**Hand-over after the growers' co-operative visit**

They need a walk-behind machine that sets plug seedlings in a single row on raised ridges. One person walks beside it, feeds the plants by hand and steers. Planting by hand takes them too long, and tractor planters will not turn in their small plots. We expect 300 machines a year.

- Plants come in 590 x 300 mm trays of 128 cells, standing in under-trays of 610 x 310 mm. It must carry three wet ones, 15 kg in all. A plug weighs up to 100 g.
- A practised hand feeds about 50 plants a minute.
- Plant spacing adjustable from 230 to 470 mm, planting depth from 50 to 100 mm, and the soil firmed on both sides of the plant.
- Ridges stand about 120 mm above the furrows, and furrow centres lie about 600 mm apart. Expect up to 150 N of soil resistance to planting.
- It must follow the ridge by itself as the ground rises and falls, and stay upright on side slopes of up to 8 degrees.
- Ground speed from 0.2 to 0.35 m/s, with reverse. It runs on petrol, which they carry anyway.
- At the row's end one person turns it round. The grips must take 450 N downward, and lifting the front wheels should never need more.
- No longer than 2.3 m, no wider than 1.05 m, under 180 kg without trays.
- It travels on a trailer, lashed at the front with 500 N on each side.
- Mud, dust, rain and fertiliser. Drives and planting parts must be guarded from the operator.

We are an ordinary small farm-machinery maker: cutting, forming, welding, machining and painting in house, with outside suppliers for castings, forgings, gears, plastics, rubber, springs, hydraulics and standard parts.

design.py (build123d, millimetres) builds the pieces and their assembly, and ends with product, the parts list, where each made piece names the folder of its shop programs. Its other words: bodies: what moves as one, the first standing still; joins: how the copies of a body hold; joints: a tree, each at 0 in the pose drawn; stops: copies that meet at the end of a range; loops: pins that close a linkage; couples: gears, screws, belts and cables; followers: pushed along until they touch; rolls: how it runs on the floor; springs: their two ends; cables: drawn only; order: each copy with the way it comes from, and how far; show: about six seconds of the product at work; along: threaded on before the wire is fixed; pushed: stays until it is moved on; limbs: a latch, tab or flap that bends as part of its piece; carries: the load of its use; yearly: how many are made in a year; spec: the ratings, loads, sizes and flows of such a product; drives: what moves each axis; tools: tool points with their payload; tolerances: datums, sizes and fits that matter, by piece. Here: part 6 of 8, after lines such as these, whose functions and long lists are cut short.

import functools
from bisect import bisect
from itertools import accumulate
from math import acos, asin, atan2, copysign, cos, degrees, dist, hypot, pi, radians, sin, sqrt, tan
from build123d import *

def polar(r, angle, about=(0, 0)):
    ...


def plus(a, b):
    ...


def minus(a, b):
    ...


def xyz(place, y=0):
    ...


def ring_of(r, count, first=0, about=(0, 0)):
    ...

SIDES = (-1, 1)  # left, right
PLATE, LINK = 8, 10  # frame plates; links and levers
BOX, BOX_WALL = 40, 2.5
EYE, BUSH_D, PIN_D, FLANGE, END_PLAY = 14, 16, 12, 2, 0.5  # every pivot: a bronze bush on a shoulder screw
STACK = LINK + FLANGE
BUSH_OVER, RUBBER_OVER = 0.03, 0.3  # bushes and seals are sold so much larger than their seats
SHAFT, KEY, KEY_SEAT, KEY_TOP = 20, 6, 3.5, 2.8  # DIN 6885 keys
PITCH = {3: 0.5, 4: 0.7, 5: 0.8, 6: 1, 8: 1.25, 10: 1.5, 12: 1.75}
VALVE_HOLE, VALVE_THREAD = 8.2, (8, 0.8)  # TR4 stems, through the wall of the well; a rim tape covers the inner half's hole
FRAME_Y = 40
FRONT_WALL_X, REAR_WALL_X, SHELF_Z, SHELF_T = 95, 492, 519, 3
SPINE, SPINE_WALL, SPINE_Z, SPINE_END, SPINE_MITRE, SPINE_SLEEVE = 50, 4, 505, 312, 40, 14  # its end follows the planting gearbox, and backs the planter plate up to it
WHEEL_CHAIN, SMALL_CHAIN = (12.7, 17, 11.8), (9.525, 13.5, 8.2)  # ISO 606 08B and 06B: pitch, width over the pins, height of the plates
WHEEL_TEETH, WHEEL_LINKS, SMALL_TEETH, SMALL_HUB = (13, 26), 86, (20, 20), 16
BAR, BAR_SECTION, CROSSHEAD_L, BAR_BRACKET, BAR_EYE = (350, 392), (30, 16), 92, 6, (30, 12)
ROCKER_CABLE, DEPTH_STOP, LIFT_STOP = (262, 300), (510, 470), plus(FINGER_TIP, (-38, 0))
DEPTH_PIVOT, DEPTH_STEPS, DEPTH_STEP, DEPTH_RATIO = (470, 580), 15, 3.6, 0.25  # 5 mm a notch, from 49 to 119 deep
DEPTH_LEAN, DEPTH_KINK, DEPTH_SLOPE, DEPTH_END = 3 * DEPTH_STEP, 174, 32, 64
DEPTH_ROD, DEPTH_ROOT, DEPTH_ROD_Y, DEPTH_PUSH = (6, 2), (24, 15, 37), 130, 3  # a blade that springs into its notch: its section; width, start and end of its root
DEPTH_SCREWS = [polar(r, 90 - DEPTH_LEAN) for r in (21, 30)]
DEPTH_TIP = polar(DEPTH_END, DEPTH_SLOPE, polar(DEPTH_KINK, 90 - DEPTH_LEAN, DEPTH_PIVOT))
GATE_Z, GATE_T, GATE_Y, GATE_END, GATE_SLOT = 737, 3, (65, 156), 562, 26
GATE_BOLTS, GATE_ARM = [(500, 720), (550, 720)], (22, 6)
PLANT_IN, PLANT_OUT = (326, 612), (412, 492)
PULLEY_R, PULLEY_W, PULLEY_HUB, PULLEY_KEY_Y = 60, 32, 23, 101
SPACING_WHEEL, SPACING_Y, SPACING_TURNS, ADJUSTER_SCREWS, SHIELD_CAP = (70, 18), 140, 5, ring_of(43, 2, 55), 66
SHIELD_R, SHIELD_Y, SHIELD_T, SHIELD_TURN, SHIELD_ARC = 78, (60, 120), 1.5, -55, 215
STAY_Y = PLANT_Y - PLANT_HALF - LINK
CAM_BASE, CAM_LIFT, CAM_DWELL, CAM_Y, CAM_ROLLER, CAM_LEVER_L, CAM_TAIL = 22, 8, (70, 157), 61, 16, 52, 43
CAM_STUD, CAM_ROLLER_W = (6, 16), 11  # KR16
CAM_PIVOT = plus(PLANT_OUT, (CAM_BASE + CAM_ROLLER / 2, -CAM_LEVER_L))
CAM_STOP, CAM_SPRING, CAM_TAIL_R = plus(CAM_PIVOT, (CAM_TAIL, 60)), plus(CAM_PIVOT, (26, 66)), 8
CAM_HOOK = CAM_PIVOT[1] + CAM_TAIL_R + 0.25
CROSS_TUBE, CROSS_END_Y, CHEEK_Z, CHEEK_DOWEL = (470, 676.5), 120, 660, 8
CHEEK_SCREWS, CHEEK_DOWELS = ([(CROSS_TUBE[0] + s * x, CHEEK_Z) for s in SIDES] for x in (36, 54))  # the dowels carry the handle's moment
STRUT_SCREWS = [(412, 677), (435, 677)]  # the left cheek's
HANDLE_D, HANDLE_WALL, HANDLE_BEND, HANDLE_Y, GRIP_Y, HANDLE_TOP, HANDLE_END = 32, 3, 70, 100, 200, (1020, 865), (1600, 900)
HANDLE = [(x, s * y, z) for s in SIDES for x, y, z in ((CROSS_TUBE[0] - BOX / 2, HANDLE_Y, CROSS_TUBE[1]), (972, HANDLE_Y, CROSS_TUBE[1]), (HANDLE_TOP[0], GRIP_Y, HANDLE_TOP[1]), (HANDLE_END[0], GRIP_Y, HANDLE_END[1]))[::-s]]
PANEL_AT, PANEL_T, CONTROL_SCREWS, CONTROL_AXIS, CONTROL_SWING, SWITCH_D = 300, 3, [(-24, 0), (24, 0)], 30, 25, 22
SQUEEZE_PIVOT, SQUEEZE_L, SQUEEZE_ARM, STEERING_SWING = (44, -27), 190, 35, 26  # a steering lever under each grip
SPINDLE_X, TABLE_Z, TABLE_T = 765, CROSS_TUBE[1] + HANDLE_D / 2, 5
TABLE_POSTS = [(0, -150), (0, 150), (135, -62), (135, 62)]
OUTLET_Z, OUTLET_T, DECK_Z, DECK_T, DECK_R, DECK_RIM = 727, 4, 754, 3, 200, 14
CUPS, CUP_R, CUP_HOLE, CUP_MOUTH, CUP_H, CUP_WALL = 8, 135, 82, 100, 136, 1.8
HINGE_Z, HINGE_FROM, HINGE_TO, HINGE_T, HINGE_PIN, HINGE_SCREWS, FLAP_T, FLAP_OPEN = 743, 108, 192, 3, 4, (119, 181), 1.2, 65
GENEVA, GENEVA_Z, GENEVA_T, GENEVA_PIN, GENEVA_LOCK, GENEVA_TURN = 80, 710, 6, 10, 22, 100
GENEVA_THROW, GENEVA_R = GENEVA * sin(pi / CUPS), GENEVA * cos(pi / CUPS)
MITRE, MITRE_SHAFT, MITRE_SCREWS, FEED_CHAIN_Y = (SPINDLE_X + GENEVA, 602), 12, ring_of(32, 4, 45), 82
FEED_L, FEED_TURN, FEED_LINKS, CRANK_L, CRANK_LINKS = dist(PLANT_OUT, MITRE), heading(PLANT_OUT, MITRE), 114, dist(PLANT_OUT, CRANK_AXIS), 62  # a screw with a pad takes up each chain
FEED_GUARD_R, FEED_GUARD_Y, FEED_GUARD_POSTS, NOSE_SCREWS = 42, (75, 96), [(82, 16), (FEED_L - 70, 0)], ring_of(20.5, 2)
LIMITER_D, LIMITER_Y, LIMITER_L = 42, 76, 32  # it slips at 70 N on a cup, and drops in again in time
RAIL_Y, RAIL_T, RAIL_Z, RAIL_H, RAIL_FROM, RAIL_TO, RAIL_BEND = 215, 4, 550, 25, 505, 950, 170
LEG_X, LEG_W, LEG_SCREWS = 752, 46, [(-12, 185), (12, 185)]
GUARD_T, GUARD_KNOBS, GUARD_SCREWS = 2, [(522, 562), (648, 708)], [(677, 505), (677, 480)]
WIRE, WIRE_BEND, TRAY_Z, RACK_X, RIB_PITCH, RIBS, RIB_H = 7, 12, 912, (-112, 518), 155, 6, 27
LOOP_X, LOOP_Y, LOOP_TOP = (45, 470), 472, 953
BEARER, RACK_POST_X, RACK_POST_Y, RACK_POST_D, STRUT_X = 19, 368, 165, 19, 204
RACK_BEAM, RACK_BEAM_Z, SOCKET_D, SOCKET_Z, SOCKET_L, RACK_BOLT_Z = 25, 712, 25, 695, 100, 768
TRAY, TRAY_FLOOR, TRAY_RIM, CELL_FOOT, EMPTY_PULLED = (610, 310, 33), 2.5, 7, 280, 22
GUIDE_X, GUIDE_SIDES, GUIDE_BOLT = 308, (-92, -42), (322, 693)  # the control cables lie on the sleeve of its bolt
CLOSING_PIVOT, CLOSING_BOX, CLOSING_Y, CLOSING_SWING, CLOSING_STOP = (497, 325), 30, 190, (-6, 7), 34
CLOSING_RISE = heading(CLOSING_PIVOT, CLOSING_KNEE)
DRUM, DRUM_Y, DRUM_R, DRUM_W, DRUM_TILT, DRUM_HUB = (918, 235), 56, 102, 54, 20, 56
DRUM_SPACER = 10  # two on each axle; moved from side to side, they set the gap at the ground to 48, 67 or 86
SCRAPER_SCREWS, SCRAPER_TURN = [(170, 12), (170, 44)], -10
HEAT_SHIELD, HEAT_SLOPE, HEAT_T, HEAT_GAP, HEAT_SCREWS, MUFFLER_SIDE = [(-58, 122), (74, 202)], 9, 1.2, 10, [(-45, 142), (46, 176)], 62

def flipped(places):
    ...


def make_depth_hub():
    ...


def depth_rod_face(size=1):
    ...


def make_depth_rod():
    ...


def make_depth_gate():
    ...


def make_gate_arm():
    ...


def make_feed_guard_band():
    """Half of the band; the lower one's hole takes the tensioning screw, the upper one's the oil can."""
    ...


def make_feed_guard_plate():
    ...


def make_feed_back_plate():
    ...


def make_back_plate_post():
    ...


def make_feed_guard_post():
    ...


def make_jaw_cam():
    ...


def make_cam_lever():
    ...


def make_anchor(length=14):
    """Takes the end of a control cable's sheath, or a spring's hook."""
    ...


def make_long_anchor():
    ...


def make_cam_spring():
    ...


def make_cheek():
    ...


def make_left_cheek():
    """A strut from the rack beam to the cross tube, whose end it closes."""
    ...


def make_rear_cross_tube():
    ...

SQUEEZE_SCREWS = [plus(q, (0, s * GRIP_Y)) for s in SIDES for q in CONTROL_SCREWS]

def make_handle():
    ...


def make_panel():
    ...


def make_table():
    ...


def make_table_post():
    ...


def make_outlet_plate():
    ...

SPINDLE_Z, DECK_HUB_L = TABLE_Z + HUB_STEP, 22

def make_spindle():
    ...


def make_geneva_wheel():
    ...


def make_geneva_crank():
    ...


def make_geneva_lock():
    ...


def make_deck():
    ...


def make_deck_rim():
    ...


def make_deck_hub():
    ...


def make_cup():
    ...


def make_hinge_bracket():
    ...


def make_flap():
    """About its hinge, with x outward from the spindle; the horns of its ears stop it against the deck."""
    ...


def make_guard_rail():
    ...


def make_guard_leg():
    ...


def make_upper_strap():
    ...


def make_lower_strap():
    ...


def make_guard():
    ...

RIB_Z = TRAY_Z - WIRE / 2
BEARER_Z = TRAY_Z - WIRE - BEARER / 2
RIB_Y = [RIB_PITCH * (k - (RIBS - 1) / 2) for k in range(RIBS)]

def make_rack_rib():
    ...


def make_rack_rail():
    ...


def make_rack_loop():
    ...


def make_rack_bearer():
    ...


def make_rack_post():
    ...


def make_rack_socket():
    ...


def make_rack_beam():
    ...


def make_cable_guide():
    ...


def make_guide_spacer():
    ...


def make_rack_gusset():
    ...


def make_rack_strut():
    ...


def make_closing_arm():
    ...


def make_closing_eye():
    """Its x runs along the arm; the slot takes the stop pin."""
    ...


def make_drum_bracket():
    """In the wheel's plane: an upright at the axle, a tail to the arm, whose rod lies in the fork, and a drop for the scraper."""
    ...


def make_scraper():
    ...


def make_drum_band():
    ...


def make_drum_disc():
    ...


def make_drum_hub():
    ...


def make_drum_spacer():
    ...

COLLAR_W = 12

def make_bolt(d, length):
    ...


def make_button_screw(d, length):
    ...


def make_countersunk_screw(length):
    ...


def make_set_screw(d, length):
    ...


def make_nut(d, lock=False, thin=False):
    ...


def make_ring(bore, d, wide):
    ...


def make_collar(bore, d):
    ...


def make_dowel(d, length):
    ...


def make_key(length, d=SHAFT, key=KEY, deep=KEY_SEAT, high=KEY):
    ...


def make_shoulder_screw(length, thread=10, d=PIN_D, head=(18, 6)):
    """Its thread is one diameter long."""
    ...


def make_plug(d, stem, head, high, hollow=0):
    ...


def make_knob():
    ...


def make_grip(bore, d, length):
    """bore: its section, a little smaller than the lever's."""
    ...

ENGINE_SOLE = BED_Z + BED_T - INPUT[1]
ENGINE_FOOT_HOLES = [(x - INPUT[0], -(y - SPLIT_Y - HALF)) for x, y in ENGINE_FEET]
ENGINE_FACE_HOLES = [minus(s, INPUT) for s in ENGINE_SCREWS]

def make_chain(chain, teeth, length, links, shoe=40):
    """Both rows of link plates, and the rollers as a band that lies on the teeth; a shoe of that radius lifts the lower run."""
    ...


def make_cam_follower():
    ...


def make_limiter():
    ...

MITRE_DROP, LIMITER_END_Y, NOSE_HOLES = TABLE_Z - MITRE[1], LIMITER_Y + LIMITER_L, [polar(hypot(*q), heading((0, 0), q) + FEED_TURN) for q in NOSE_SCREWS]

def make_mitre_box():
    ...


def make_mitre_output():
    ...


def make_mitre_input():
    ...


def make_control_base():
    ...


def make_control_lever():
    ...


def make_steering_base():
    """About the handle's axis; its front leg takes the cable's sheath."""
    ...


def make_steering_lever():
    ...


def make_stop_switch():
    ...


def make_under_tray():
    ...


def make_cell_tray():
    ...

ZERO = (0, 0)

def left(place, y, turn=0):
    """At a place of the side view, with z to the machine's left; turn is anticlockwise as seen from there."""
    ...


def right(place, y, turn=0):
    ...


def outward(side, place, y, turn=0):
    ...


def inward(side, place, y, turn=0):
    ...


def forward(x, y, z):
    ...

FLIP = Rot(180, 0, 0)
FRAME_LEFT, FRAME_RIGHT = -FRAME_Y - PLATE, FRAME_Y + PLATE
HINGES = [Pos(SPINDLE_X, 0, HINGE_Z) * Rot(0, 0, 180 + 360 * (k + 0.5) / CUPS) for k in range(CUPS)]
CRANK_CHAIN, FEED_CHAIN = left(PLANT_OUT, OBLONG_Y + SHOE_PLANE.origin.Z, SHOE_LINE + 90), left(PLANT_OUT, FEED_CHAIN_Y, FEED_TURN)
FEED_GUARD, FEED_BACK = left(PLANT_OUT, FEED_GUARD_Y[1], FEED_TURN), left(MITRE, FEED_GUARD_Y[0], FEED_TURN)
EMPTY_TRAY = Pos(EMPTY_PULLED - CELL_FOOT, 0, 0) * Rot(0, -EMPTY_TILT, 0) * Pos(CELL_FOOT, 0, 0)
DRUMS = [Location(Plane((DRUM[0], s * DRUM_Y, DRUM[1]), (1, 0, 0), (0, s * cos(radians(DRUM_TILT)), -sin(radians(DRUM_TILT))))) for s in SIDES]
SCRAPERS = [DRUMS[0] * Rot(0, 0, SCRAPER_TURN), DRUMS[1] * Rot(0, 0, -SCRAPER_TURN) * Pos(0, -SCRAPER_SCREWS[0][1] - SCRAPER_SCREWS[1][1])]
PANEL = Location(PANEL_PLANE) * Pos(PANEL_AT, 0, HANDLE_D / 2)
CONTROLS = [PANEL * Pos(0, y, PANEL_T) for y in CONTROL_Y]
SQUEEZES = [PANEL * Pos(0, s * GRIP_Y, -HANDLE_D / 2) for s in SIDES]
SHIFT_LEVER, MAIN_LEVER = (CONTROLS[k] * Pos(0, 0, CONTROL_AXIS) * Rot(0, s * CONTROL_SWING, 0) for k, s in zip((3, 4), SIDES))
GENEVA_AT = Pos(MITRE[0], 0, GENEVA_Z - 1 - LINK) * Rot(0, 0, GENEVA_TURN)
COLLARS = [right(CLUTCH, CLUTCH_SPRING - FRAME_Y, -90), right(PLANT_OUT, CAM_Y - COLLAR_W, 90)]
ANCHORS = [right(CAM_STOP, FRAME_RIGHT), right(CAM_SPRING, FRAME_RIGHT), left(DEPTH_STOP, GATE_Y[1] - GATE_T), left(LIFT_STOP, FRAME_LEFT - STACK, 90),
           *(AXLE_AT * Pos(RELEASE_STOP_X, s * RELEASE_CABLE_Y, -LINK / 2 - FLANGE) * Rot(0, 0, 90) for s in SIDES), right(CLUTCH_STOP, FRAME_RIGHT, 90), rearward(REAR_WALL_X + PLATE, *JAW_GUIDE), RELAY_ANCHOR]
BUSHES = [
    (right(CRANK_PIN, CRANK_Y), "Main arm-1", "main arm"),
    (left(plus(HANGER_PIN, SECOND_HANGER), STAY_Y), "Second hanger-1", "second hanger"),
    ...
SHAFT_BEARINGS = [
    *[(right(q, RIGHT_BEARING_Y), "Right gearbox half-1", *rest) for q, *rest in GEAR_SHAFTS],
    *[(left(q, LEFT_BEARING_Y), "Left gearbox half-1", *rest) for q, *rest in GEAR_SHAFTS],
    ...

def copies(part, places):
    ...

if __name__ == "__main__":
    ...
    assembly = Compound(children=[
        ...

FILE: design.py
        COLLARS[1] * make_collar(SHAFT, 36),  # Cam collar-1
        right(PLANT_OUT, CAM_Y) * make_jaw_cam(),  # Jaw cam-1
        right(CAM_PIVOT, FRAME_RIGHT + FLANGE) * make_cam_lever(),  # Cam lever-1
        right(plus(CAM_PIVOT, (0, CAM_LEVER_L)), FRAME_RIGHT + STACK) * make_cam_follower(),  # Cam follower-1
        left(plus(CAM_PIVOT, (0, CAM_LEVER_L)), FRAME_RIGHT + FLANGE) * make_nut(6, thin=True),  # Follower nut-1
        *copies(make_anchor(), ANCHORS),  # Anchor
        left((ROCKER_CABLE[0], SPINE_Z - 10), FRAME_Y - SPINE) * make_long_anchor(),  # Long anchor-1
        Pos(CAM_SPRING[0], FRAME_RIGHT + 7, CAM_HOOK) * make_cam_spring(),  # Cam spring-1

        left(ZERO, FRAME_RIGHT + PLATE) * make_cheek(),  # Cheek-1
        left(ZERO, STAY_Y) * make_left_cheek(),  # Left cheek-1
        *copies(make_bolt(8, 16), [left(q, STAY_Y - PLATE) for q in STRUT_SCREWS] + [right(q, FRAME_RIGHT + PLATE) for q in CHEEK_SCREWS]),  # Cheek bolt
        *copies(make_dowel(CHEEK_DOWEL, 2 * PLATE), [right(q, FRAME_Y) for q in CHEEK_DOWELS]),  # Cheek dowel
        left(CROSS_TUBE, CROSS_END_Y) * make_rear_cross_tube(),  # Rear cross tube-1
        make_handle(),  # Handle-1
        *copies(make_plug(HANDLE_D - 2 * HANDLE_WALL + 2 * RUBBER_OVER, 10, HANDLE_D, 3, 20), [forward(*end) for end in (HANDLE[0], HANDLE[-1])]),  # Handle plug
        PANEL * make_panel(),  # Panel-1
        *copies(make_control_base(), [*CONTROLS[:3], CONTROLS[4]]),  # Control base
        *copies(make_control_lever(), [*(control * Pos(0, 0, CONTROL_AXIS) for control in CONTROLS[:3]), MAIN_LEVER]),  # Control lever
        CONTROLS[3] * make_control_base(),  # Shift base-1
        SHIFT_LEVER * make_control_lever(),  # Shift lever-1
        *copies(make_steering_base(), SQUEEZES),  # Steering base
        *copies(make_steering_lever(), [squeeze * Pos(xyz(SQUEEZE_PIVOT)) for squeeze in SQUEEZES]),  # Steering lever
        *copies(make_bolt(6, 45), [PANEL * Pos(*q, PANEL_T) for q in SQUEEZE_SCREWS]),  # Steering bolt
        *copies(make_bolt(6, 12), [control * Pos(*q, -PANEL_T) * FLIP for control in CONTROLS for q in CONTROL_SCREWS]),  # Control bolt
        PANEL * Pos(0, 0, PANEL_T) * make_stop_switch(),  # Stop switch-1
        PANEL * FLIP * make_ring(SWITCH_D, 29, 6),  # Switch nut-1
        left((RACK_POST_X, RACK_BEAM_Z + RACK_BEAM / 2), RACK_POST_Y - SOCKET_D / 2) * make_rack_beam(),  # Rack beam-1
        *copies(make_rack_socket(), [Pos(RACK_POST_X, s * RACK_POST_Y, SOCKET_Z) for s in SIDES]),  # Rack socket
        make_depth_gate(),  # Depth gate-1
        left(ZERO, GATE_Y[0] + GATE_T + GATE_ARM[1]) * make_gate_arm(),  # Gate arm-1
        *copies(make_bolt(6, 10), [left(q, GATE_Y[0]) for q in GATE_BOLTS]),  # Gate arm bolt
        make_cable_guide(),  # Cable guide-1
        right(GUIDE_BOLT, GUIDE_SIDES[0] + 2) * make_guide_spacer(),  # Guide spacer-1
        left(GUIDE_BOLT, GUIDE_SIDES[0]) * make_bolt(6, 60),  # Guide bolt-1
        right(GUIDE_BOLT, GUIDE_SIDES[1]) * make_nut(6, True),  # Guide nut-1
        left(DEPTH_PIVOT, GATE_Y[1] - GATE_T - STACK) * make_depth_hub(),  # Depth hub-1
        make_depth_rod(),  # Depth rod-1
        *copies(make_button_screw(4, 10), [left(plus(q, DEPTH_PIVOT), DEPTH_ROD_Y - DEPTH_ROD[1] / 2) for q in DEPTH_SCREWS]),  # Blade screw
        left(DEPTH_TIP, DEPTH_ROD_Y, DEPTH_SLOPE) * Rot(0, 90, 0) * Rot(0, 0, 90) * make_grip(depth_rod_face(0.92), 10, 55),  # Depth grip-1
        Pos(SPINDLE_X, 0, TABLE_Z) * make_table(),  # Table-1
        *copies(make_table_post(), [Pos(SPINDLE_X + x, y, TABLE_Z + TABLE_T) for x, y in TABLE_POSTS]),  # Table post
        Pos(SPINDLE_X, 0, OUTLET_Z) * make_outlet_plate(),  # Outlet plate-1
        *copies(make_countersunk_screw(12), [Pos(SPINDLE_X + x, y, OUTLET_Z + OUTLET_T) for x, y in TABLE_POSTS] + [Pos(MITRE[0] + x, y, TABLE_Z + TABLE_T) for x, y in MITRE_SCREWS]),  # Table screw
        Pos(MITRE[0], 0, TABLE_Z) * make_mitre_box(),  # Mitre box-1
        right(MITRE, 0) * make_mitre_input(),  # Mitre input-1
        Pos(MITRE[0], 0, TABLE_Z) * Rot(0, 0, GENEVA_TURN) * make_mitre_output(),  # Mitre output-1
        GENEVA_AT * Pos(0, 0, 4.5) * make_key(8, MITRE_SHAFT, 4, 2.5, 4),  # Mitre key-1
        right(MITRE, LIMITER_Y + LIMITER_L / 2) * make_key(25, MITRE_SHAFT, 4, 2.5, 4),  # Limiter key-1
        right(MITRE, LIMITER_Y) * make_limiter(),  # Feed sprocket-1
        right(MITRE, LIMITER_END_Y) * make_ring(5.3, 20, 1.5),  # Feed washer-1
        right(MITRE, LIMITER_END_Y + 1.5) * make_button_screw(5, 10),  # Feed screw-1
        FEED_CHAIN * make_chain(SMALL_CHAIN, SMALL_TEETH, FEED_L, FEED_LINKS),  # Feed chain-1
        *copies(make_feed_guard_band(), [FEED_GUARD, FEED_GUARD * Pos(FEED_L, 0, 0) * Rot(0, 0, 180)]),  # Feed guard band
        FEED_CHAIN * Pos(FEED_L / 2, -FEED_GUARD_R - SHIELD_T, 0) * Rot(90, 0, 0) * make_nut(6),  # Shoe nut-1
        FEED_BACK * make_feed_back_plate(),  # Feed back plate-1
        *copies(make_button_screw(5, 8), [FEED_BACK * Pos(*q, 0) * FLIP for q in NOSE_SCREWS]),  # Back plate screw
        FEED_BACK * Pos(*minus(FEED_GUARD_POSTS[1], (FEED_L, 0)), 0) * FLIP * make_back_plate_post(),  # Back plate post-1
        FEED_GUARD * Pos(0, 0, -SHIELD_T) * make_feed_guard_plate(),  # Feed guard plate-1
        FEED_GUARD * Pos(*FEED_GUARD_POSTS[0], FEED_GUARD_Y[1] - FRAME_RIGHT) * FLIP * make_feed_guard_post(),  # Feed guard post-1
        *copies(make_bolt(5, 10), [FEED_GUARD * Pos(*q, -SHIELD_T) * FLIP for q in FEED_GUARD_POSTS]),  # Feed guard bolt
        GENEVA_AT * make_geneva_crank(),  # Geneva crank-1
        GENEVA_AT * Pos(0, 0, LINK) * make_geneva_lock(),  # Geneva lock-1
        GENEVA_AT * Pos(GENEVA_THROW, 0, 0) * make_dowel(GENEVA_PIN, 18),  # Geneva pin-1
        GENEVA_AT * Pos(-MITRE_SHAFT / 2 - 16, 0, LINK / 2) * Rot(0, -90, 0) * make_set_screw(5, 16),  # Geneva set screw-1
        Pos(SPINDLE_X, 0, SPINDLE_Z) * make_spindle(),  # Spindle-1
        Pos(SPINDLE_X, 0, GENEVA_Z) * make_geneva_wheel(),  # Geneva wheel-1
        Pos(SPINDLE_X, 0, DECK_Z) * make_deck(),  # Deck-1
        Pos(SPINDLE_X, 0, DECK_Z - DECK_RIM) * make_deck_rim(),  # Deck rim-1
        Pos(SPINDLE_X, 0, DECK_Z + DECK_T - DECK_HUB_L) * make_deck_hub(),  # Deck hub-1
        *copies(make_cup(), [Pos(SPINDLE_X + x, y, DECK_Z + DECK_T) for x, y in ring_of(CUP_R, CUPS, 180)]),  # Cup
        *copies(make_hinge_bracket(), HINGES),  # Hinge bracket
        *copies(make_button_screw(3, 6), [hinge * Pos(r, 0, DECK_Z + DECK_T - HINGE_Z) for hinge in HINGES for r in HINGE_SCREWS]),  # Deck screw
        *copies(make_dowel(HINGE_PIN, 90), [hinge * Pos(HINGE_FROM - 3, 0, 0) * Rot(0, 90, 0) for hinge in HINGES]),  # Flap pin
        *copies(make_flap(), [HINGES[0] * Rot(FLAP_OPEN, 0, 0), *HINGES[1:]]),  # Flap

        Pos(0, 0, RAIL_Z) * make_guard_rail(),  # Guard rail-1
        *copies(make_guard_leg(), [Pos(LEG_X, 0, 0) * Rot(0, 0, a) for a in (180, 0)]),  # Guard leg
        *copies(make_bolt(5, 10), [Pos(LEG_X + x, s * y, TABLE_Z + TABLE_T + RAIL_T) for s in SIDES for x, y in LEG_SCREWS]),  # Leg bolt
        *copies(make_upper_strap(), [left((GUARD_KNOBS[1][0], 0), s * RAIL_Y + RAIL_T / 2) for s in SIDES]),  # Upper strap
        *copies(make_lower_strap(), [left((GUARD_SCREWS[0][0], 0), s * RAIL_Y + RAIL_T / 2) for s in SIDES]),  # Lower strap
        make_guard(),  # Guard-1
        *copies(make_knob(), [outward(s, q, RAIL_Y + RAIL_T / 2 + GUARD_T, 30) for s in SIDES for q in GUARD_KNOBS]),  # Guard knob
        *copies(make_button_screw(4, 6), [outward(s, q, RAIL_Y + RAIL_T / 2 + GUARD_T) for s in SIDES for q in GUARD_SCREWS]),  # Guard screw

        *copies(make_rack_rib(), [Pos(0, y, RIB_Z) for y in RIB_Y]),  # Rack rib
        *copies(make_rack_rail(), [Pos(x, 0, RIB_Z + RIB_H + WIRE / 2) for x in RACK_X]),  # Rack rail
        *copies(make_rack_loop(), [Pos(sum(LOOP_X), 0, 0) * Rot(0, 0, 180), Pos()]),  # Rack loop
        *copies(make_rack_bearer(), [left((x, BEARER_Z), RIB_Y[-1] + 12) for x in (STRUT_X, RACK_POST_X)]),  # Rack bearer
        *copies(make_rack_post(), [Pos(RACK_POST_X, s * RACK_POST_Y, SOCKET_Z + 30) for s in SIDES]),  # Rack post
        *copies(make_rack_gusset(), [left((RACK_POST_X - RACK_POST_D / 2, BEARER_Z - BEARER / 2), s * RACK_POST_Y) for s in SIDES]),  # Rack gusset
        left((STRUT_X, SPINE_Z), FRAME_Y - SPINE) * make_rack_strut(),  # Rack strut-1
        left((STRUT_X, SPINE_Z), FRAME_Y - SPINE - 5) * make_bolt(8, 65),  # Strut bolt-1
        *copies(make_bolt(6, 35), [outward(s, (RACK_POST_X, RACK_BOLT_Z), RACK_POST_Y + SOCKET_D / 2) for s in SIDES]),  # Rack bolt
        *copies(make_nut(6, True), [inward(s, (RACK_POST_X, RACK_BOLT_Z), RACK_POST_Y - SOCKET_D / 2) for s in SIDES]),  # Rack nut
        *copies(make_under_tray(), [Pos(sum(RACK_X) / 2, k * (TRAY[1] + 2), TRAY_Z) for k in (-1, 0, 1)]),  # Under tray
        *copies(make_cell_tray(), [Pos(sum(RACK_X) / 2, k * (TRAY[1] + 2), TRAY_Z + TRAY_FLOOR) * (Pos() if k else EMPTY_TRAY) for k in (-1, 0, 1)]),  # Cell tray

        make_closing_arm(),  # Closing arm-1
        *copies(make_closing_eye(), [left(CLOSING_PIVOT, s * (CLOSING_Y + FLANGE + (LINK + END_PLAY) / 2) + LINK / 2, CLOSING_RISE) for s in SIDES]),  # Closing eye
        *copies(make_drum_bracket(), [DRUMS[0] * Pos(0, 0, -PLATE), DRUMS[1] * FLIP]),  # Drum bracket
        *copies(make_drum_hub(), [drum * Pos(0, 0, DRUM_SPACER + FLANGE) for drum in DRUMS]),  # Drum hub
        *copies(make_drum_spacer(), [drum * Pos(0, 0, z) for drum in DRUMS for z in (0, DRUM_SPACER + DRUM_HUB + 2 * FLANGE)]),  # Drum spacer
        *copies(make_drum_disc(), [drum * Pos(0, 0, DRUM_SPACER + FLANGE + DRUM_HUB / 2 - 1.5) for drum in DRUMS]),  # Drum disc
        *copies(make_drum_band(), [drum * Pos(0, 0, DRUM_SPACER + FLANGE + (DRUM_HUB - DRUM_W) / 2) for drum in DRUMS]),  # Drum band
        *copies(make_shoulder_screw(DRUM_HUB + 2 * (FLANGE + DRUM_SPACER) + END_PLAY), DRUMS),  # Drum screw
        *copies(make_scraper(), SCRAPERS),  # Scraper
        *copies(make_bolt(6, 10), [scraper * Pos(*q, 3) for scraper in SCRAPERS for q in SCRAPER_SCREWS]),  # Scraper bolt
    ])


# ---------------------------------------------------------------- product
STEEL, STRONG, SHEET, STAINLESS, CAST = "mild steel S235", "structural steel S355", "steel DC01", "stainless steel 304", "aluminium A356"
BLACK, WHITE, BLUE, PALE, ZINC, GREY, SILVER = "#17181c paint", "#f4f4f0 paint", "#1f4fd0 paint", "#a9c6e4 paint", "zinc steel", "#8f96a3 paint", "#c4c6cc paint"
LEFT, RIGHT, UP, DOWN, FRONT, REAR = (0, -1, 0), (0, 1, 0), (0, 0, 1), (0, 0, -1), (-1, 0, 0), (1, 0, 0)
OUT, HAND = {1: LEFT, 2: RIGHT}, {1: "left", 2: "right"}
ENGINE_NAME = "four-stroke petrol motor 2.2 kW with 1/2 reduction and hand-worked clutch"  # governed from 1400 to 3600 rpm
CONTROL_PULLEY = "variable-speed control pulley 120 with self-locking handwheel, for belt 22 x 8, pitch 70 to 114, bore 20"
ROTARY_NAME = "hydraulic rotary levelling valve 4/3 with 0.5 l/min flow divider, tank port and viscous damper, 70 bar, 0.05 N m"
ENGINE_PARTS = ["Engine-1", "Engine shroud-1", "Muffler-1", "Oil cap-1", "Engine shaft-1"]


def made(material, finish, names, **more):
    return {name: {"folder": name.lower().replace(" ", "_"), "material": material, "finish": finish, **more} for name in names.split(", ")}


def bought(what, names, finish=ZINC, **more):
    return {name: {"bought": what, "finish": finish, **more} for name in names.split(", ")}


def thread(male, d, start, end, pitch=None):
    return {"male": male, "d": d, "pitch": pitch or PITCH[d], "from": start, "to": end}


def some(name, *numbers):
    return [f"{name}-{k}" for k in numbers]


def share(name, count, k=1):
    """The k-th set of so many copies."""
    return some(name, *range(count * (k - 1) + 1, count * k + 1))


def one(names, k=1):
    return [f"{name}-{k}" for name in names.split(", ")]


def spot(place, *point):
    return tuple((place * Pos(*point)).position)


def way(place, *direction):
    return tuple(Vector(spot(place, *direction)) - place.position)


def hinge(name, on, at, axis=LEFT, **more):
    return {"name": name, "type": "hinge", "on": on, "moves": name, "at": at, "axis": axis, **more}


def slide(name, on, moves, at, axis, travel, **more):
    return {"name": name, "type": "slide", "on": on, "moves": moves, "at": at, "axis": axis, "range": travel, **more}


def gated(name, at, push, swing, catch):
    """A lever that is pushed sideways out of its notch, against a spring, before it swings."""
    return {**hinge(name, "frame", at), "type": "turn-slide", "range": {"slide": (0, push), "turn": swing}, "after": {f"{name}.slide": push}, "holds_by": catch}


def join(how, base, *others):
    return [[other, base, how] for other in others]


def put(names, side=None, travel=900, **more):
    names = [names] if isinstance(names, str) else names
    return {"put": names, **({"from": side, "travel": travel} if side else {}), **more}


def group(name, first, *steps):
    return {"group": name, "steps": [put(first), *steps]}


def rings(name, *numbers):
    return some(f"{name} outer", *numbers) + some(f"{name} inner", *numbers)


def port(body, place, point, direction):
    return [body, spot(place, *point), way(place, *direction)]


def cable(d, finish, *through):
    return {"d": d, "finish": finish, "through": [q if isinstance(q[0], str) else ["frame", *q] for q in through]}


def bushed(*numbers):
    """The steps that press a link's bushes in."""
    return [put(f"Link bush-{k}", way(BUSHES[k - 1][0], 0, 0, -1), 150) for k in numbers]


def keyed(key, turn):
    return put(key, xyz(polar(1, turn)))


def link_bearings(k):
    return [put(rings("Link bearing", 2 * k - 1), LEFT), put(f"Link spacer-{k}", RIGHT), put(rings("Link bearing", 2 * k), RIGHT)]


PULLEY_THREAD = [thread(False, 6, (SHAFT / 2 + KEY_TOP, 0, PULLEY_W / 2), (PULLEY_HUB, 0, PULLEY_W / 2))]
# Screws in tapped holes are fitted with medium thread locker
PIECES = {
    **made(STEEL, BLACK, "Left frame plate, Right frame plate, Front wall, Rear wall"),
    **made(STRONG, BLACK, "Planter plate, Spine"),
    **made(STEEL, BLACK, "Spine sleeve, Engine bed, Bumper, Bumper tab, Axle hanger, Tank shelf, Hood bracket, Right pivot tube, Closing cross tube, Stop plate, Feed guard post"),
    **made(STEEL, BLACK, "Wiper lug, Spring lug, Clutch arm, Feed back plate, Back plate post"),
    **made(SHEET, BLACK, "Heat shield"),
    **made(STEEL, BLACK, "Left pivot tube, Pivot flange, Axle block, Front post, Stub axle, Clutch hub, Depth rocker, Sensor arm, Anchor, Long anchor, Pendulum, Bob, Feed guard band, Feed guard plate"),
    **made(STEEL, BLACK, "Closing arm, Closing eye, Drum bracket, Drum hub, Drum disc, Drum band, Scraper"),
    **made(STEEL, BLUE, "Case post, Case sleeve, Case arm, Case rib, Axle housing, Release bracket"),
    **made(SHEET, BLUE, "Inner shell, Outer shell"),
    **made(SHEET, WHITE, "Front rim, Rear rim"),
    **made(STEEL, WHITE, "Hub, Spindle housing, Rear hub, Hub flange, Hub pilot, Clutch gate, Gate arm, Cable guide, Cheek, Left cheek, Rear cross tube, Panel, Rack beam, Rack socket, Depth gate, Table, Table post, Deck, Deck rim, Deck hub, Shield band, Shield plate, Belt band"),
    **made(STEEL, WHITE, "Rack rib, Rack rail, Rack loop, Rack bearer, Rack post, Rack gusset, Rack strut, End plate, Cable upright"),
    **made(STEEL, SILVER, "Bar sleeve, Guide sleeve, Bar bracket, Bar eye"),
    **made(STRONG, SILVER, "Balance bar, Crosshead"),
    **made(STEEL, PALE, "Guard rail, Guard leg, Upper strap, Lower strap"),
    **made(STEEL, ZINC, "Lift link, Release lever, Shield post, Hanger stay, Crank"),
    **made(STRONG, ZINC, "First hanger"),
    **made(STEEL, ZINC, "Hanger sleeve, Second hanger, Knee, Main arm, Parallel arm, Carrier plate, Beak carrier, Cam lever"),
    **made(STEEL, ZINC, "Depth hub, Outlet plate, Spindle, Geneva wheel, Geneva crank, Geneva lock, Hinge bracket, Rock pin, Link boss, Drum spacer, Guide spacer, Bell crank, Relay link, Wiper"),
    **made(STRONG, BLACK, "Axle beam"),
    **made(STRONG, WHITE, "Handle"),
    **made(STRONG, ZINC, "Crank shaft, Knee pin, Wrist pin"),
    **made(STRONG, "steel", "Clutch sleeve"),
    **made("wear steel 450 HB", "steel", "Shift fork, Clutch ramp"),
    **made("steel C45", BLACK, "Clutch lever"),
    **made(STEEL, "steel", "Short spacer, PTO spacer, Long spacer, Hub spacer, Link spacer, Clutch spacer, Thrust washer"),
    **made("hardened shaft steel", "blackened steel", "PTO shaft, Cross shaft, Planter input shaft, Planter idler shaft, Planter output shaft, Rear axle"),
    **made("hardened shaft steel", "chrome", "Guide rod"),
    **made("steel C45", "blackened steel", "Jaw cam, Draw key, Shift rail"),
    **made("case-hardening steel 16MnCr5", "blackened steel", "Input pinion, Reverse pinion, Reverse idler, Sliding gear, First shaft, Third shaft, Large gear, Pinion, Gear, Third gear, Clutch gear, Output gear, Sprocket hub"),
    **made(STAINLESS, "stainless steel", "Jaw yoke, Left jaw collar, Right jaw collar, Jaw, Flap"),
    **made("spring steel", ZINC, "Jaw spring, Cam spring, Clutch spring, Sleeve spring, Wiper spring, Dog spring"),
    **made("spring steel", "blackened steel", "Chain bow"),
    **made("spring steel", WHITE, "Depth rod"),
    **made("rubber NBR", "black rubber", "Mud flap, Wiper rubber"),
    **made(CAST, GREY, "Left gearbox half, Right gearbox half, Left planter half, Right planter half, Crank case, Planter cover"),
    **made("aluminium 6061-T6", GREY, "Neck"),
    **made("aluminium 5052-H32", SILVER, "Crank case lid"),
    **made("acetal (POM)", "black plastic", "Sensor roller"),
    **made("ASA", "white plastic", "Cowl"),
    **made("ASA", "#1f5fe0 plastic", "Bonnet"),
    **made("PP", "white plastic", "Cup"),
    **made(SHEET, ZINC, "Funnel"),
    **made("PC", "clear", "Guard"),

    **bought(ENGINE_NAME, "Engine", "aluminium", grams=10500, threads=[*(thread(False, 8, (*q, 0), (*q, -16)) for q in ENGINE_FACE_HOLES), *(thread(False, 8, (x, ENGINE_SOLE, z), (x, ENGINE_SOLE + 16, z)) for x, z in ENGINE_FOOT_HOLES)]),
    **bought(ENGINE_NAME, "Engine shroud", BLACK, grams=1600),
    **bought(ENGINE_NAME, "Muffler", BLACK, grams=900, threads=[thread(False, 5, (*q, MUFFLER_SIDE + HEAT_GAP), (*q, MUFFLER_SIDE)) for q in HEAT_SCREWS]),
    **bought(ENGINE_NAME, "Oil cap", "#f09a1c plastic", grams=15),
    **bought(ENGINE_NAME, "Engine shaft", "steel", material="steel"),
    **bought("hydraulic gear pump 1.6 cc, 70 bar, with strainer, relief valve and tang drive", "Pump", GREY, grams=750),
    **bought("hydraulic gear pump 1.6 cc, 70 bar, with strainer, relief valve and tang drive", "Pump shaft", "steel", grams=60),
    **bought("fuel tank 1.6 l with vented cap and cock", "Tank", BLACK, grams=700),
    **bought("fuel tank 1.6 l with vented cap and cock", "Tank cap", "#22242e plastic", grams=35),
    **bought("hydraulic cylinder 32/20 x 115, 70 bar", "Lift barrel", BLACK, grams=1100, threads=[thread(False, 12, (0, 0, 0), (0, 0, 15))]),
    **bought("hydraulic cylinder 32/20 x 115, 70 bar", "Lift rod", "chrome", grams=600, threads=[thread(True, 12, (0, 0, BAR[0] + BOX / 2 - FRONT_WALL_X - PLATE - 4), (0, 0, BAR[0] + BOX / 2 - FRONT_WALL_X - PLATE + 16))]),
    **bought("hydraulic cylinder 25/14 x 90, 70 bar, with eyes", "Level barrel", "#a9a9b2 paint", grams=950),
    **bought("hydraulic cylinder 25/14 x 90, 70 bar, with eyes", "Level rod", "chrome", grams=260),
    **bought("hydraulic plunger valve 4/3, open centre, 70 bar, spring return", "Valve", GREY, grams=300),
    **bought("hydraulic plunger valve 4/3, open centre, 70 bar, spring return", "Spool", "steel", grams=40),
    **bought(ROTARY_NAME, "Rotary valve", GREY, grams=420),
    **bought(ROTARY_NAME, "Rotary spool", "steel", grams=60),
    **bought("enclosed cable band brake 60 mm, 25 N m, bore 20", "Brake housing", ZINC, grams=260),
    **bought("enclosed cable band brake 60 mm, 25 N m, bore 20", "Brake drum", "steel", material="steel"),
    **bought("mitre gearbox 1:1, 12 mm shafts", "Mitre box", GREY, grams=650, threads=[
        *(thread(False, 5, (*q, 0), (*q, -10)) for q in MITRE_SCREWS), *(thread(False, 5, *((x, FEED_GUARD_Y[0] - SHIELD_T - deep, z - MITRE_DROP) for deep in (0, 8))) for x, z in NOSE_HOLES)]),
    **bought("mitre gearbox 1:1, 12 mm shafts", "Mitre input", "steel", grams=150, threads=[thread(False, 5, (0, 0, LIMITER_END_Y - 0.5), (0, 0, LIMITER_END_Y - 11))]),
    **bought("mitre gearbox 1:1, 12 mm shafts", "Mitre output", "steel", material="steel"),
    **bought("cable control lever with notched quadrant, 12 mm of travel", "Control base", "black plastic", grams=70, threads=[thread(False, 6, (*q, 0), (*q, 11)) for q in CONTROL_SCREWS]),
    **bought("cable control lever with notched quadrant, 12 mm of travel", "Control lever", "#d03020 plastic", grams=50),
    **bought("push-pull cable lever with three notches, 18 mm of travel", "Shift base", "black plastic", grams=70, threads=[thread(False, 6, (*q, 0), (*q, 11)) for q in CONTROL_SCREWS]),
    **bought("push-pull cable lever with three notches, 18 mm of travel", "Shift lever", "#e8c520 plastic", grams=50),
    **bought("steel squeeze lever for 32 mm tube, free return, 16 mm of cable travel", "Steering base", grams=90, threads=[thread(False, 6, (*q, -HANDLE_D / 2), (*q, -28)) for q in CONTROL_SCREWS]),
    **bought("steel squeeze lever for 32 mm tube, free return, 16 mm of cable travel", "Steering lever", grams=110),
    **bought("sprung index plunger 10 x 10, hardened, sealed, M16 x 1.5, drawn by cable", "Plunger body", grams=55, threads=[thread(True, 16, (0, 0, 0), (0, 0, -20), 1.5)]),
    **bought("sprung index plunger 10 x 10, hardened, sealed, M16 x 1.5, drawn by cable", "Plunger pin", "steel", material="steel"),
    **bought("spring ball plunger M8 x 16 with sealing patch", "Detent", "blackened steel", material="steel", threads=[thread(True, 8, (0, 0, 1), (0, 0, 17))]),
    **bought("spring ball plunger M8 x 16 with sealing patch", "Detent ball", "steel", material="steel"),
    **bought("thrust screw M6 x 30 with domed acetal pad and locking patch", "Chain shoe", grams=9, threads=[thread(True, 6, (0, 0, -7), (0, 0, -37))]),
    **bought("latching stop button 22 mm, 250 V 3 A", "Stop switch", "red plastic", grams=40, threads=[thread(True, SWITCH_D, (0, 0, 0), (0, 0, -12), 1)]),
    **bought("panel nut M22 x 1", "Switch nut", "black plastic", material="PA6", threads=[thread(False, SWITCH_D, (0, 0, 0), (0, 0, 6), 1)]),
    **bought("flange bearing unit UCFL204", "PTO bearing housing", "#3c4048 paint", grams=350),
    **bought("flange bearing unit UCFL204", "PTO bearing ring", "steel", grams=90),
    **bought("spring-loaded variable-speed pulley 120, for belt 22 x 8, pitch 70 to 114, bore 20", "Sprung pulley", "blackened steel", grams=1100, threads=PULLEY_THREAD),
    **bought(CONTROL_PULLEY, "Control pulley", "blackened steel", grams=950, threads=PULLEY_THREAD),
    **bought(CONTROL_PULLEY, "Pulley adjuster", "aluminium", grams=190, threads=[thread(False, 5, (*q, 0), (*q, -6)) for q in flipped(ADJUSTER_SCREWS)]),
    **bought(CONTROL_PULLEY, "Spacing wheel", "black plastic", grams=80),
    **bought("cogged wide V-belt DIN 7719, 22 x 8 x 1250 Li", "Belt", "black rubber", material="rubber", grams=230),
    **bought("sprocket 08B-1, 13 teeth, bore 20", "Drive sprocket", "steel", material="steel"),
    **bought("weld-on plate wheel 08B-1, 26 teeth, bore 74", "Wheel sprocket", "steel", material="steel"),
    **bought("sprocket 06B-1, 20 teeth, bore 20", "Planting sprocket", "steel", material="steel"),
    **bought("single-position ball torque limiter 6 N m with sprocket 06B-1, 20 teeth, bore 12", "Feed sprocket", "steel", material="steel"),
    **bought("roller chain 08B-1, 86 links", "Wheel chain", "blackened steel", grams=760),
    **bought("roller chain 06B-1, 62 links", "Crank chain", "blackened steel", grams=240),
    **bought("roller chain 06B-1, 114 links", "Feed chain", "blackened steel", grams=450),
    **bought("tyre 3.00-8 with inner tube", "Front tyre", "#3a3436 rubber", material="rubber", grams=1500),
    **bought("lug tyre 3.50-10 with inner tube", "Rear tyre", "#302c30 rubber", material="rubber", grams=2700),
    **bought("inner tube's metal valve stem TR4", "Tyre valve", "brass", grams=9, threads=[thread(True, VALVE_THREAD[0], (0, 0, -1), (0, 0, 21), VALVE_THREAD[1])]),
    **bought("rim nut for valve stem TR4", "Valve nut", material="brass", threads=[thread(False, VALVE_THREAD[0], (0, 0, 0), (0, 0, 4), VALVE_THREAD[1])]),
    **bought("tyre valve cap", "Valve cap", "black plastic", material="PP", threads=[thread(False, VALVE_THREAD[0], (0, 0, 0), (0, 0, 7), VALVE_THREAD[1])]),
    **{f"{name} {ring}": {"bought": f"BEARING {size}", "finish": "steel"} for name, size in (("Shaft bearing", 6004), ("Output bearing", 6204), ("Tube bearing", 6804), ("Link bearing", 6804), ("Axle bearing", 6205), ("Hub bearing", 6002)) for ring in ("outer", "inner")},
    **bought("oil seal 20 x 35 x 7", "Shaft seal", "black rubber", material="rubber NBR"),
    **bought("rubber-covered end cap VK 26 x 6.5", "End cap", "black rubber", material="rubber NBR"),
    **bought("ORING 9x1.8", "Rail seal", "black rubber", material="rubber NBR"),
    **bought("flanged wiper seal 25 x 40 x 7", "Mud seal", "black rubber", material="rubber NBR"),
    **bought("blanking cap 60", "Case cap", "black rubber", material="rubber EPDM"),
    **bought("push-in dome cap 66 x 26", "Shield cap", "black rubber", material="rubber EPDM"),
    **bought("tube end plug 32 x 3", "Handle plug", "black rubber", material="rubber EPDM"),
    **bought("filler neck grommet 44 x 60", "Tank grommet", "black rubber", material="rubber NBR"),
    **bought("rubber washer 6.6 x 20 x 3", "Hood pad", "black rubber", material="rubber EPDM"),
    **bought("push-in breather plug 12", "Breather plug", "#e8c520 rubber", material="rubber NBR"),
    **bought("lever grip 12 x 70", "Clutch grip", "black rubber", material="rubber"),
    **bought("lever grip for flat bar 6 x 2, 55 long", "Depth grip", "white rubber", material="rubber"),
    **bought("vented oil filler plug M20 x 1.5", "Filler plug", "#e8c520 plastic", material="PA6", threads=[thread(True, 20, (0, 0, 0), (0, 0, -10), 1.5)]),
    **bought("three-lobe knob M4 x 6", "Guard knob", "black plastic", grams=12, threads=[thread(True, 4, (0, 0, 0), (0, 0, -6))]),
    **bought("flanged sintered bronze bush 12 x 16 x 12", "Link bush", "bronze", material="sintered bronze"),
    **bought("flanged sintered bronze bush 22 x 27 x 12", "Knee bush", "bronze", material="sintered bronze"),
    **bought("flanged sintered bronze bush 40 x 44 x 22", "Case bush", "bronze", material="sintered bronze"),
    **bought("wrapped PTFE-lined bush 16 x 18 x 20", "Guide bush", "bronze", material="bronze"),
    **{name: {"bought": f"{'hexagon' if name == 'Hanger screw' else 'low-head'} shoulder screw {d} x {length}, M{m}, class 10.9, with locking patch", "finish": ZINC, "material": "steel", "threads": [thread(True, m, (0, 0, 0), (0, 0, -m))]}
       for name, d, length, m in (("Pivot screw", 12, 12.5, 10), ("Plate pivot screw", 12, 12.5, 8), ("Drum screw", 12, 80.5, 10), ("Hanger screw", 12, 100, 10), ("Roller screw", 12, 120, 10),
                                  ("Dog screw", 6, 80, 5), ("Lever screw", 8, 5.5, 6))},
    **bought("stud cam follower KR16, M6", "Cam follower", "steel", grams=20, threads=[thread(True, 6, (0, 0, -8), (0, 0, -CAM_STUD[1]))]),
    **bought("set collar 12 x 26 x 12", "Lever collar", material="steel", threads=[thread(False, 6, (6, 0, COLLAR_W / 2), (13, 0, COLLAR_W / 2))]),
    **bought("set collar 20 x 36 x 12", "Cam collar", material="steel", threads=[thread(False, 6, (10, 0, COLLAR_W / 2), (18, 0, COLLAR_W / 2))]),
    **bought("banjo fitting M14 x 1.5", "Suction banjo", GREY, grams=80, threads=[thread(True, 14, (0, 0, 0), (0, 0, -12), 1.5)]),
    **bought("swivel hose tee M14 x 1.5", "Return nipple", grams=55, threads=[thread(True, 14, (0, 0, 0), (0, 0, -10), 1.5)]),
    **bought("ISO4017 M8x12", "Level plug", "brass"),
    **bought("ISO4017 M8x12", "Drain plug"),
    **bought("ISO4017 M8x10", "Shaft plug"),  # a drift goes in here to part the case from the shaft
    **bought("clevis pin 8 x 114 with groove", "Jaw pin", "stainless steel", material="stainless steel"),
    **bought("DIN6799 6", "Jaw clip"),
    **bought("circlip DIN 471, 40 x 1.75", "Case circlip", "blackened steel", material="spring steel", flexible=True),
    **bought("circlip DIN 471, 25 x 1.2", "Axle circlip", "blackened steel", material="spring steel", flexible=True),
    **bought("circlip DIN 471, 20 x 1.2", "Shaft circlip", "blackened steel", material="spring steel", flexible=True),
    **{name: {"bought": f"parallel key DIN 6885 {size}", "finish": "steel", "material": "steel"}
       for name, size in (("Engine key", "A 6 x 6 x 18"), ("Short key", "A 6 x 6 x 14"), ("Cam key", "A 6 x 6 x 20"), ("Third key", "A 6 x 6 x 25"), ("Pulley key", "A 6 x 6 x 32"), ("Feather key", "A 6 x 6 x 36"),
                          ("Output key", "A 6 x 6 x 56"), ("Crank key", "B 6 x 6 x 16"), ("Sprocket key", "B 6 x 6 x 20"), ("Long key", "B 6 x 6 x 32"), ("Mitre key", "A 4 x 4 x 8"), ("Limiter key", "A 4 x 4 x 25"))},
    **bought("penny washer 8.4 x 30 x 2", "End washer", material="steel"),
    **bought("penny washer 6.4 x 18 x 1.6", "Hood washer", material="steel"),
    **bought("penny washer 5.3 x 20 x 1.5", "Feed washer", material="steel"),
    **bought("penny washer 5.3 x 15 x 1.2", "Lip washer", material="steel"),
    **bought("penny washer 8.4 x 24 x 2", "Pin washer", material="steel"),
    **bought("spring washer DIN 127, 10", "Spring washer", material="spring steel"),
    **bought("bonded seal 8.7 x 14 x 1", "Bonded seal", material="steel"),
    **bought("bonded seal 14.7 x 22 x 1.5", "Port seal", material="steel"),
    **bought("weld nut DIN 929 M6", "Weld nut, Shoe nut", BLACK, material="steel", threads=[thread(False, 6, (0, 0, 0), (0, 0, 5.2))]),
    **bought("square washer 9 x 20 x 2", "Square washer", material="steel"),
    **{name: {"bought": what, "finish": ZINC} for what, names in {
        "ISO4017 M5x10": "Leg bolt, Feed guard bolt, Heat shield bolt", "ISO4017 M6x10": "Scraper bolt, Gate arm bolt", "ISO4017 M6x12": "Control bolt, Flap bolt", "ISO4017 M6x16": "Lid bolt, Tank bolt", "ISO4017 M6x30": "Cover bolt", "ISO4017 M6x25": "Gate bolt",
        "ISO4017 M6x35": "Rack bolt", "ISO4017 M6x45": "Steering bolt", "ISO4017 M6x60": "Guide bolt", "ISO4017 M6x80": "Shield bolt", "ISO4017 M8x16": "Engine bolt, End bolt, Rear rim bolt, Front rim bolt, Cheek bolt", "ISO4017 M8x20": "Pivot flange bolt, Stay bolt, Mounting screw",
        "ISO4017 M8x55": "Cross bolt", "ISO4017 M8x65": "Strut bolt", "ISO4017 M10x16": "Hub bolt", "ISO4017 M10x20": "Set bolt", "ISO4017 M10x35": "PTO bearing bolt",
        "ISO4017 M12x20": "Lift bolt", "ISO4762 M6x6": "Spring seat screw", "ISO4762 M6x25": "Pump screw", "ISO4762 M6x35": "Planter screw", "ISO4762 M6x40": "Valve screw", "ISO4762 M6x50": "Rotary valve screw",
        "ISO4762 M6x55": "Gearbox screw", "ISO4762 M6x90": "Neck screw", "ISO4762 M8x20": "Guide screw", "ISO4762 M8x65": "Engine face screw", "ISO7380 M5x6": "Upright screw", "ISO7380 M5x8": "Back plate screw, Adjuster screw, Lip screw", "ISO7380 M3x6": "Deck screw", "ISO7380 M5x10": "Feed screw",
        "ISO7380 M5x12": "Case screw", "ISO7380 M4x6": "Guard screw", "ISO7380 M4x10": "Blade screw", "ISO7380 M6x16": "Hood screw", "ISO10642 M5x12": "Table screw", "ISO4026 M5x16": "Geneva set screw", "ISO4026 M6x8": "Collar screw",
        "ISO4026 M6x10": "Pendulum screw, Pulley screw", "ISO4035 M6": "Spring seat nut, Follower nut", "ISO4035 M10": "Jam nut", "ISO7040 M6": "Rack nut, Tank nut, Guide nut", "ISO7040 M10": "PTO bearing nut",
        "ISO7040 M8": "Cross nut, Rear rim nut, Front rim nut", "ISO7040 M12": "Lock nut", "ISO7089 M6": "Flap washer", "ISO7089 M12": "Hub washer", "ISO2338 4x24": "Clutch pin", "ISO2338 4x90": "Flap pin",
        "ISO2338 6x20": "Case dowel", "ISO2338 6x32": "Brake pin, Post pin", "ISO2338 8x16": "Cheek dowel", "ISO8734 8x24": "Sleeve pin", "ISO2338 10x20": "Stop pin", "ISO2338 10x18": "Geneva pin"}.items() for name in names.split(", ")},
    **bought("nursery under tray 610 x 310", "Under tray", "#9aa0a8 plastic", material="PP", grams=450, prop=True),
    **bought("plug tray, 128 cells", "Cell tray", "white plastic", material="PS", grams=200, prop=True),
}

BODIES = {
    "frame": [],
    "engine shaft": one("Engine shaft, Input pinion, Reverse pinion, Engine key, Pump shaft") + ["Short key-4"],
    "reverse idler": ["Reverse idler-1"],
    "sliding gear": ["Sliding gear-1"],
    "shift rail": one("Shift rail, Shift fork, Rail seal"),
    "detent ball": ["Detent ball-1"],
    "shift lever": ["Shift lever-1"],
    "first shaft": one("First shaft, Feather key, Shaft circlip"),
    "pto shaft": one("PTO shaft, Large gear, Pinion, PTO spacer, Long key, Pulley key, Sprung pulley, Pulley screw, PTO bearing ring, Brake drum, Brake pin"),
    "third shaft": one("Third shaft, Third gear, Third key, Short spacer"),
    "cross shaft": ["Cross shaft-1", "Output gear-1", "Output key-1", *(c for k in HAND for c in one("Output bearing inner, Tube bearing inner, Sprocket key, Drive sprocket, End washer, End bolt", k))],
    **{f"{HAND[k]} case": one("Inner shell, Outer shell, Case sleeve, Case arm, Case rib, Axle housing, Release bracket, Case cap, Mud seal, Wheel chain, Chain bow", k) + share("Case post", 4, k) + share("Case screw", 3, k) + share("Case bush", 2, k)
       + share("Axle bearing outer", 2, k) + some("Pivot screw", screw, k + 11) + some("Anchor", k + 4) for k, screw in ((1, 14), (2, 7))},
    **{f"{HAND[k]} wheel": one("Rear axle, Wheel sprocket, Sprocket hub, Thrust washer, Dog spring, Rear hub, Hub flange, Hub pilot, Rear tyre, Cross bolt, Cross nut", k) + share("Axle circlip", 2, k) + share("Axle bearing inner", 2, k) + share("Rear rim", 2, k)
       + share("Hub bolt", 3, k) + share("Spring washer", 3, k) + share("Rear rim bolt", 6, k) + share("Rear rim nut", 6, k) + one("Tyre valve, Valve nut, Valve cap", k + 2) for k in HAND},
    **{f"{HAND[k]} dog": one("Draw key, Dog screw", k) for k in HAND},
    **{f"{HAND[k]} release": [f"Release lever-{k}"] for k in HAND},
    **{f"{HAND[k]} steering lever": [f"Steering lever-{k}"] for k in HAND},
    "front axle": share("Axle block", 3) + share("Set bolt", 3) + share("Jam nut", 3) + share("Axle beam", 2) + ["Rock pin-1"],
    **{f"{HAND[k]} post": one("Front post, Post pin, Stub axle, Hub spacer, Hub washer, Lock nut", k) + share("Hub bearing inner", 2, k) for k in HAND},
    **{f"{HAND[k]} front wheel": one("Hub, Front tyre, Tyre valve, Valve nut, Valve cap", k) + share("Hub bearing outer", 2, k) + share("Front rim", 2, k) + share("Front rim bolt", 5, k) + share("Square washer", 5, k) + share("Front rim nut", 5, k) for k in HAND},
    "balance bar": one("Crosshead, Bar sleeve, Lift rod") + [c for k in HAND for c in one("Bar bracket, Balance bar, Bar eye, Guide sleeve", k)] + share("Guide bush", 4) + some("Pivot screw", 8, 15) + ["Lock nut-4"],
    "level rod": ["Level rod-1"],
    "level barrel": ["Level barrel-1"],
    "lift link": ["Lift link-1"],
    "pendulum": one("Pendulum, Bob, Pendulum screw, Rotary spool"),
    "depth lever": one("Depth hub, Depth rod, Depth grip") + share("Blade screw", 2),
    "depth rocker": one("Depth rocker, Valve") + share("Valve screw", 2) + ["Stop pin-1", "Pivot screw-11", "Anchor-4"],
    "sensor arm": one("Sensor arm, Roller screw"),
    "sensor roller": ["Sensor roller-1"],
    "height spool": ["Spool-1"],
    "clutch lever": one("Clutch lever, Clutch grip, Lever collar, Collar screw, Clutch hub, Clutch pin, Clutch arm"),
    "plunger": ["Plunger pin-1"],
    "clutch sleeve": one("Clutch sleeve, Clutch ramp") + share("Sleeve pin", 2),
    "bell crank": ["Bell crank-1", "Lever screw-2"],
    "relay link": ["Relay link-1"],
    "spacing wheel": ["Spacing wheel-1"],
    "planter input": ["Planter input shaft-1", "Pinion-2", "Short key-1", "Long spacer-1", "Control pulley-1", *one("Pulley key, Pulley screw", 2)],
    "planter idler": ["Planter idler shaft-1", "Gear-1", "Short key-2", "Long spacer-2"],
    "planter output": one("Planter output shaft, Clutch gear, Clutch spacer, Sleeve spring, Cam collar, Jaw cam, Cam key, Crank key, Planting sprocket") + one("Feather key, Shaft circlip, Collar screw", 2)
    + one("Planting sprocket, End washer, End bolt", 3) + one("End washer, End bolt", 4),
    "crank": one("Crank, Crank shaft, Pivot screw") + one("End washer, End bolt", 5) + one("Planting sprocket, Crank key", 2),
    "first hanger": one("First hanger, Hanger sleeve, Link boss") + share("Link bearing outer", 2),
    "second hanger": ["Second hanger-1"],
    "main arm": one("Main arm, Knee pin, Wrist pin") + share("Link bearing inner", 4) + share("Link spacer", 2) + share("Pin washer", 2) + some("End bolt", 7, 8),
    "knee": ["Knee-1", "Knee bush-1", "Pivot screw-3"],
    "parallel arm": ["Parallel arm-1", *some("Pivot screw", 4, 6)],
    "beak": one("Beak carrier, Carrier plate, Funnel, Spring seat screw, Spring seat nut, Jaw spring, Cable upright") + share("Upright screw", 2) + share("Jaw pin", 2) + share("Jaw clip", 2) + share("Link bearing outer", 2, 2) + ["Link boss-2"],
    "left jaw": one("Jaw, Jaw yoke, Left jaw collar") + one("Spring seat screw, Spring seat nut", 2),
    "right jaw": one("Jaw, Jaw yoke", 2) + ["Right jaw collar-1"],
    "wiper": ["Wiper-1", "Wiper rubber-1", *share("Lip washer", 6), *share("Lip screw", 6)],
    "cam lever": one("Cam lever, Cam follower, Follower nut"),
    "feed shaft": one("Mitre input, Limiter key, Feed sprocket, Feed washer, Feed screw"),
    "geneva crank": one("Mitre output, Geneva crank, Geneva lock, Geneva pin, Geneva set screw, Mitre key"),
    "carousel": one("Spindle, Geneva wheel, Deck, Deck rim, Deck hub") + one("Hub spacer, Hub washer, Lock nut", 3) + one("End washer, End bolt", 6) + share("Hub bearing inner", 2, 3) + ["Short key-3"]
    + share("Deck screw", 2 * CUPS) + [c for name in ("Cup", "Hinge bracket", "Flap pin") for c in share(name, CUPS)],
    **{f"flap {k}": [f"Flap-{k}"] for k in range(1, CUPS + 1)},
    "closing arm": ["Closing arm-1", *share("Scraper bolt", 4), *share("Drum spacer", 4), *(c for k in HAND for c in one("Closing eye, Drum bracket, Drum screw, Scraper", k))],
    **{f"{HAND[k]} closing wheel": one("Drum hub, Drum disc, Drum band", k) for k in HAND},
    "throttle lever": ["Control lever-1"],
    "lift lever": ["Control lever-2"],
    "brake lever": ["Control lever-3"],
    "main clutch lever": ["Control lever-4"],
}
for k, (_, _, body) in enumerate(BUSHES, 1):
    BODIES[body].append(f"Link bush-{k}")
for k, (_, _, _, body) in enumerate(SHAFT_BEARINGS, 1):
    BODIES[body].append(f"Shaft bearing inner-{k}")

# Inner rings on the ground 20 and 25 shafts are a push fit with retaining compound, and the PTO bearing ring grips by its two set screws; all are listed as pressed
BOW_POSTS = {1: 1, 2: 8}
JOINS = [
    *(j for plate in one("Left frame plate, Right frame plate") for j in join("weld", plate, *one("Engine bed, Front wall, Right pivot tube, Tank shelf"), *share("Axle hanger", 2))),
    *join("weld", "Front wall-1", *one("Spine, Tank shelf")), *join("weld", "Spine-1", *one("Right frame plate, Planter plate, Hood bracket, Spine sleeve")), *join("weld", "Rear wall-1", *one("Planter plate, Closing cross tube")),
    *join("weld", "Closing cross tube-1", *share("Stop plate", 2), *share("Wiper lug", 2), "Spring lug-1"), *join("weld", "Bumper-1", "Engine bed-1", *share("Bumper tab", 2)), *join("weld", "Left pivot tube-1", "Pivot flange-1"),
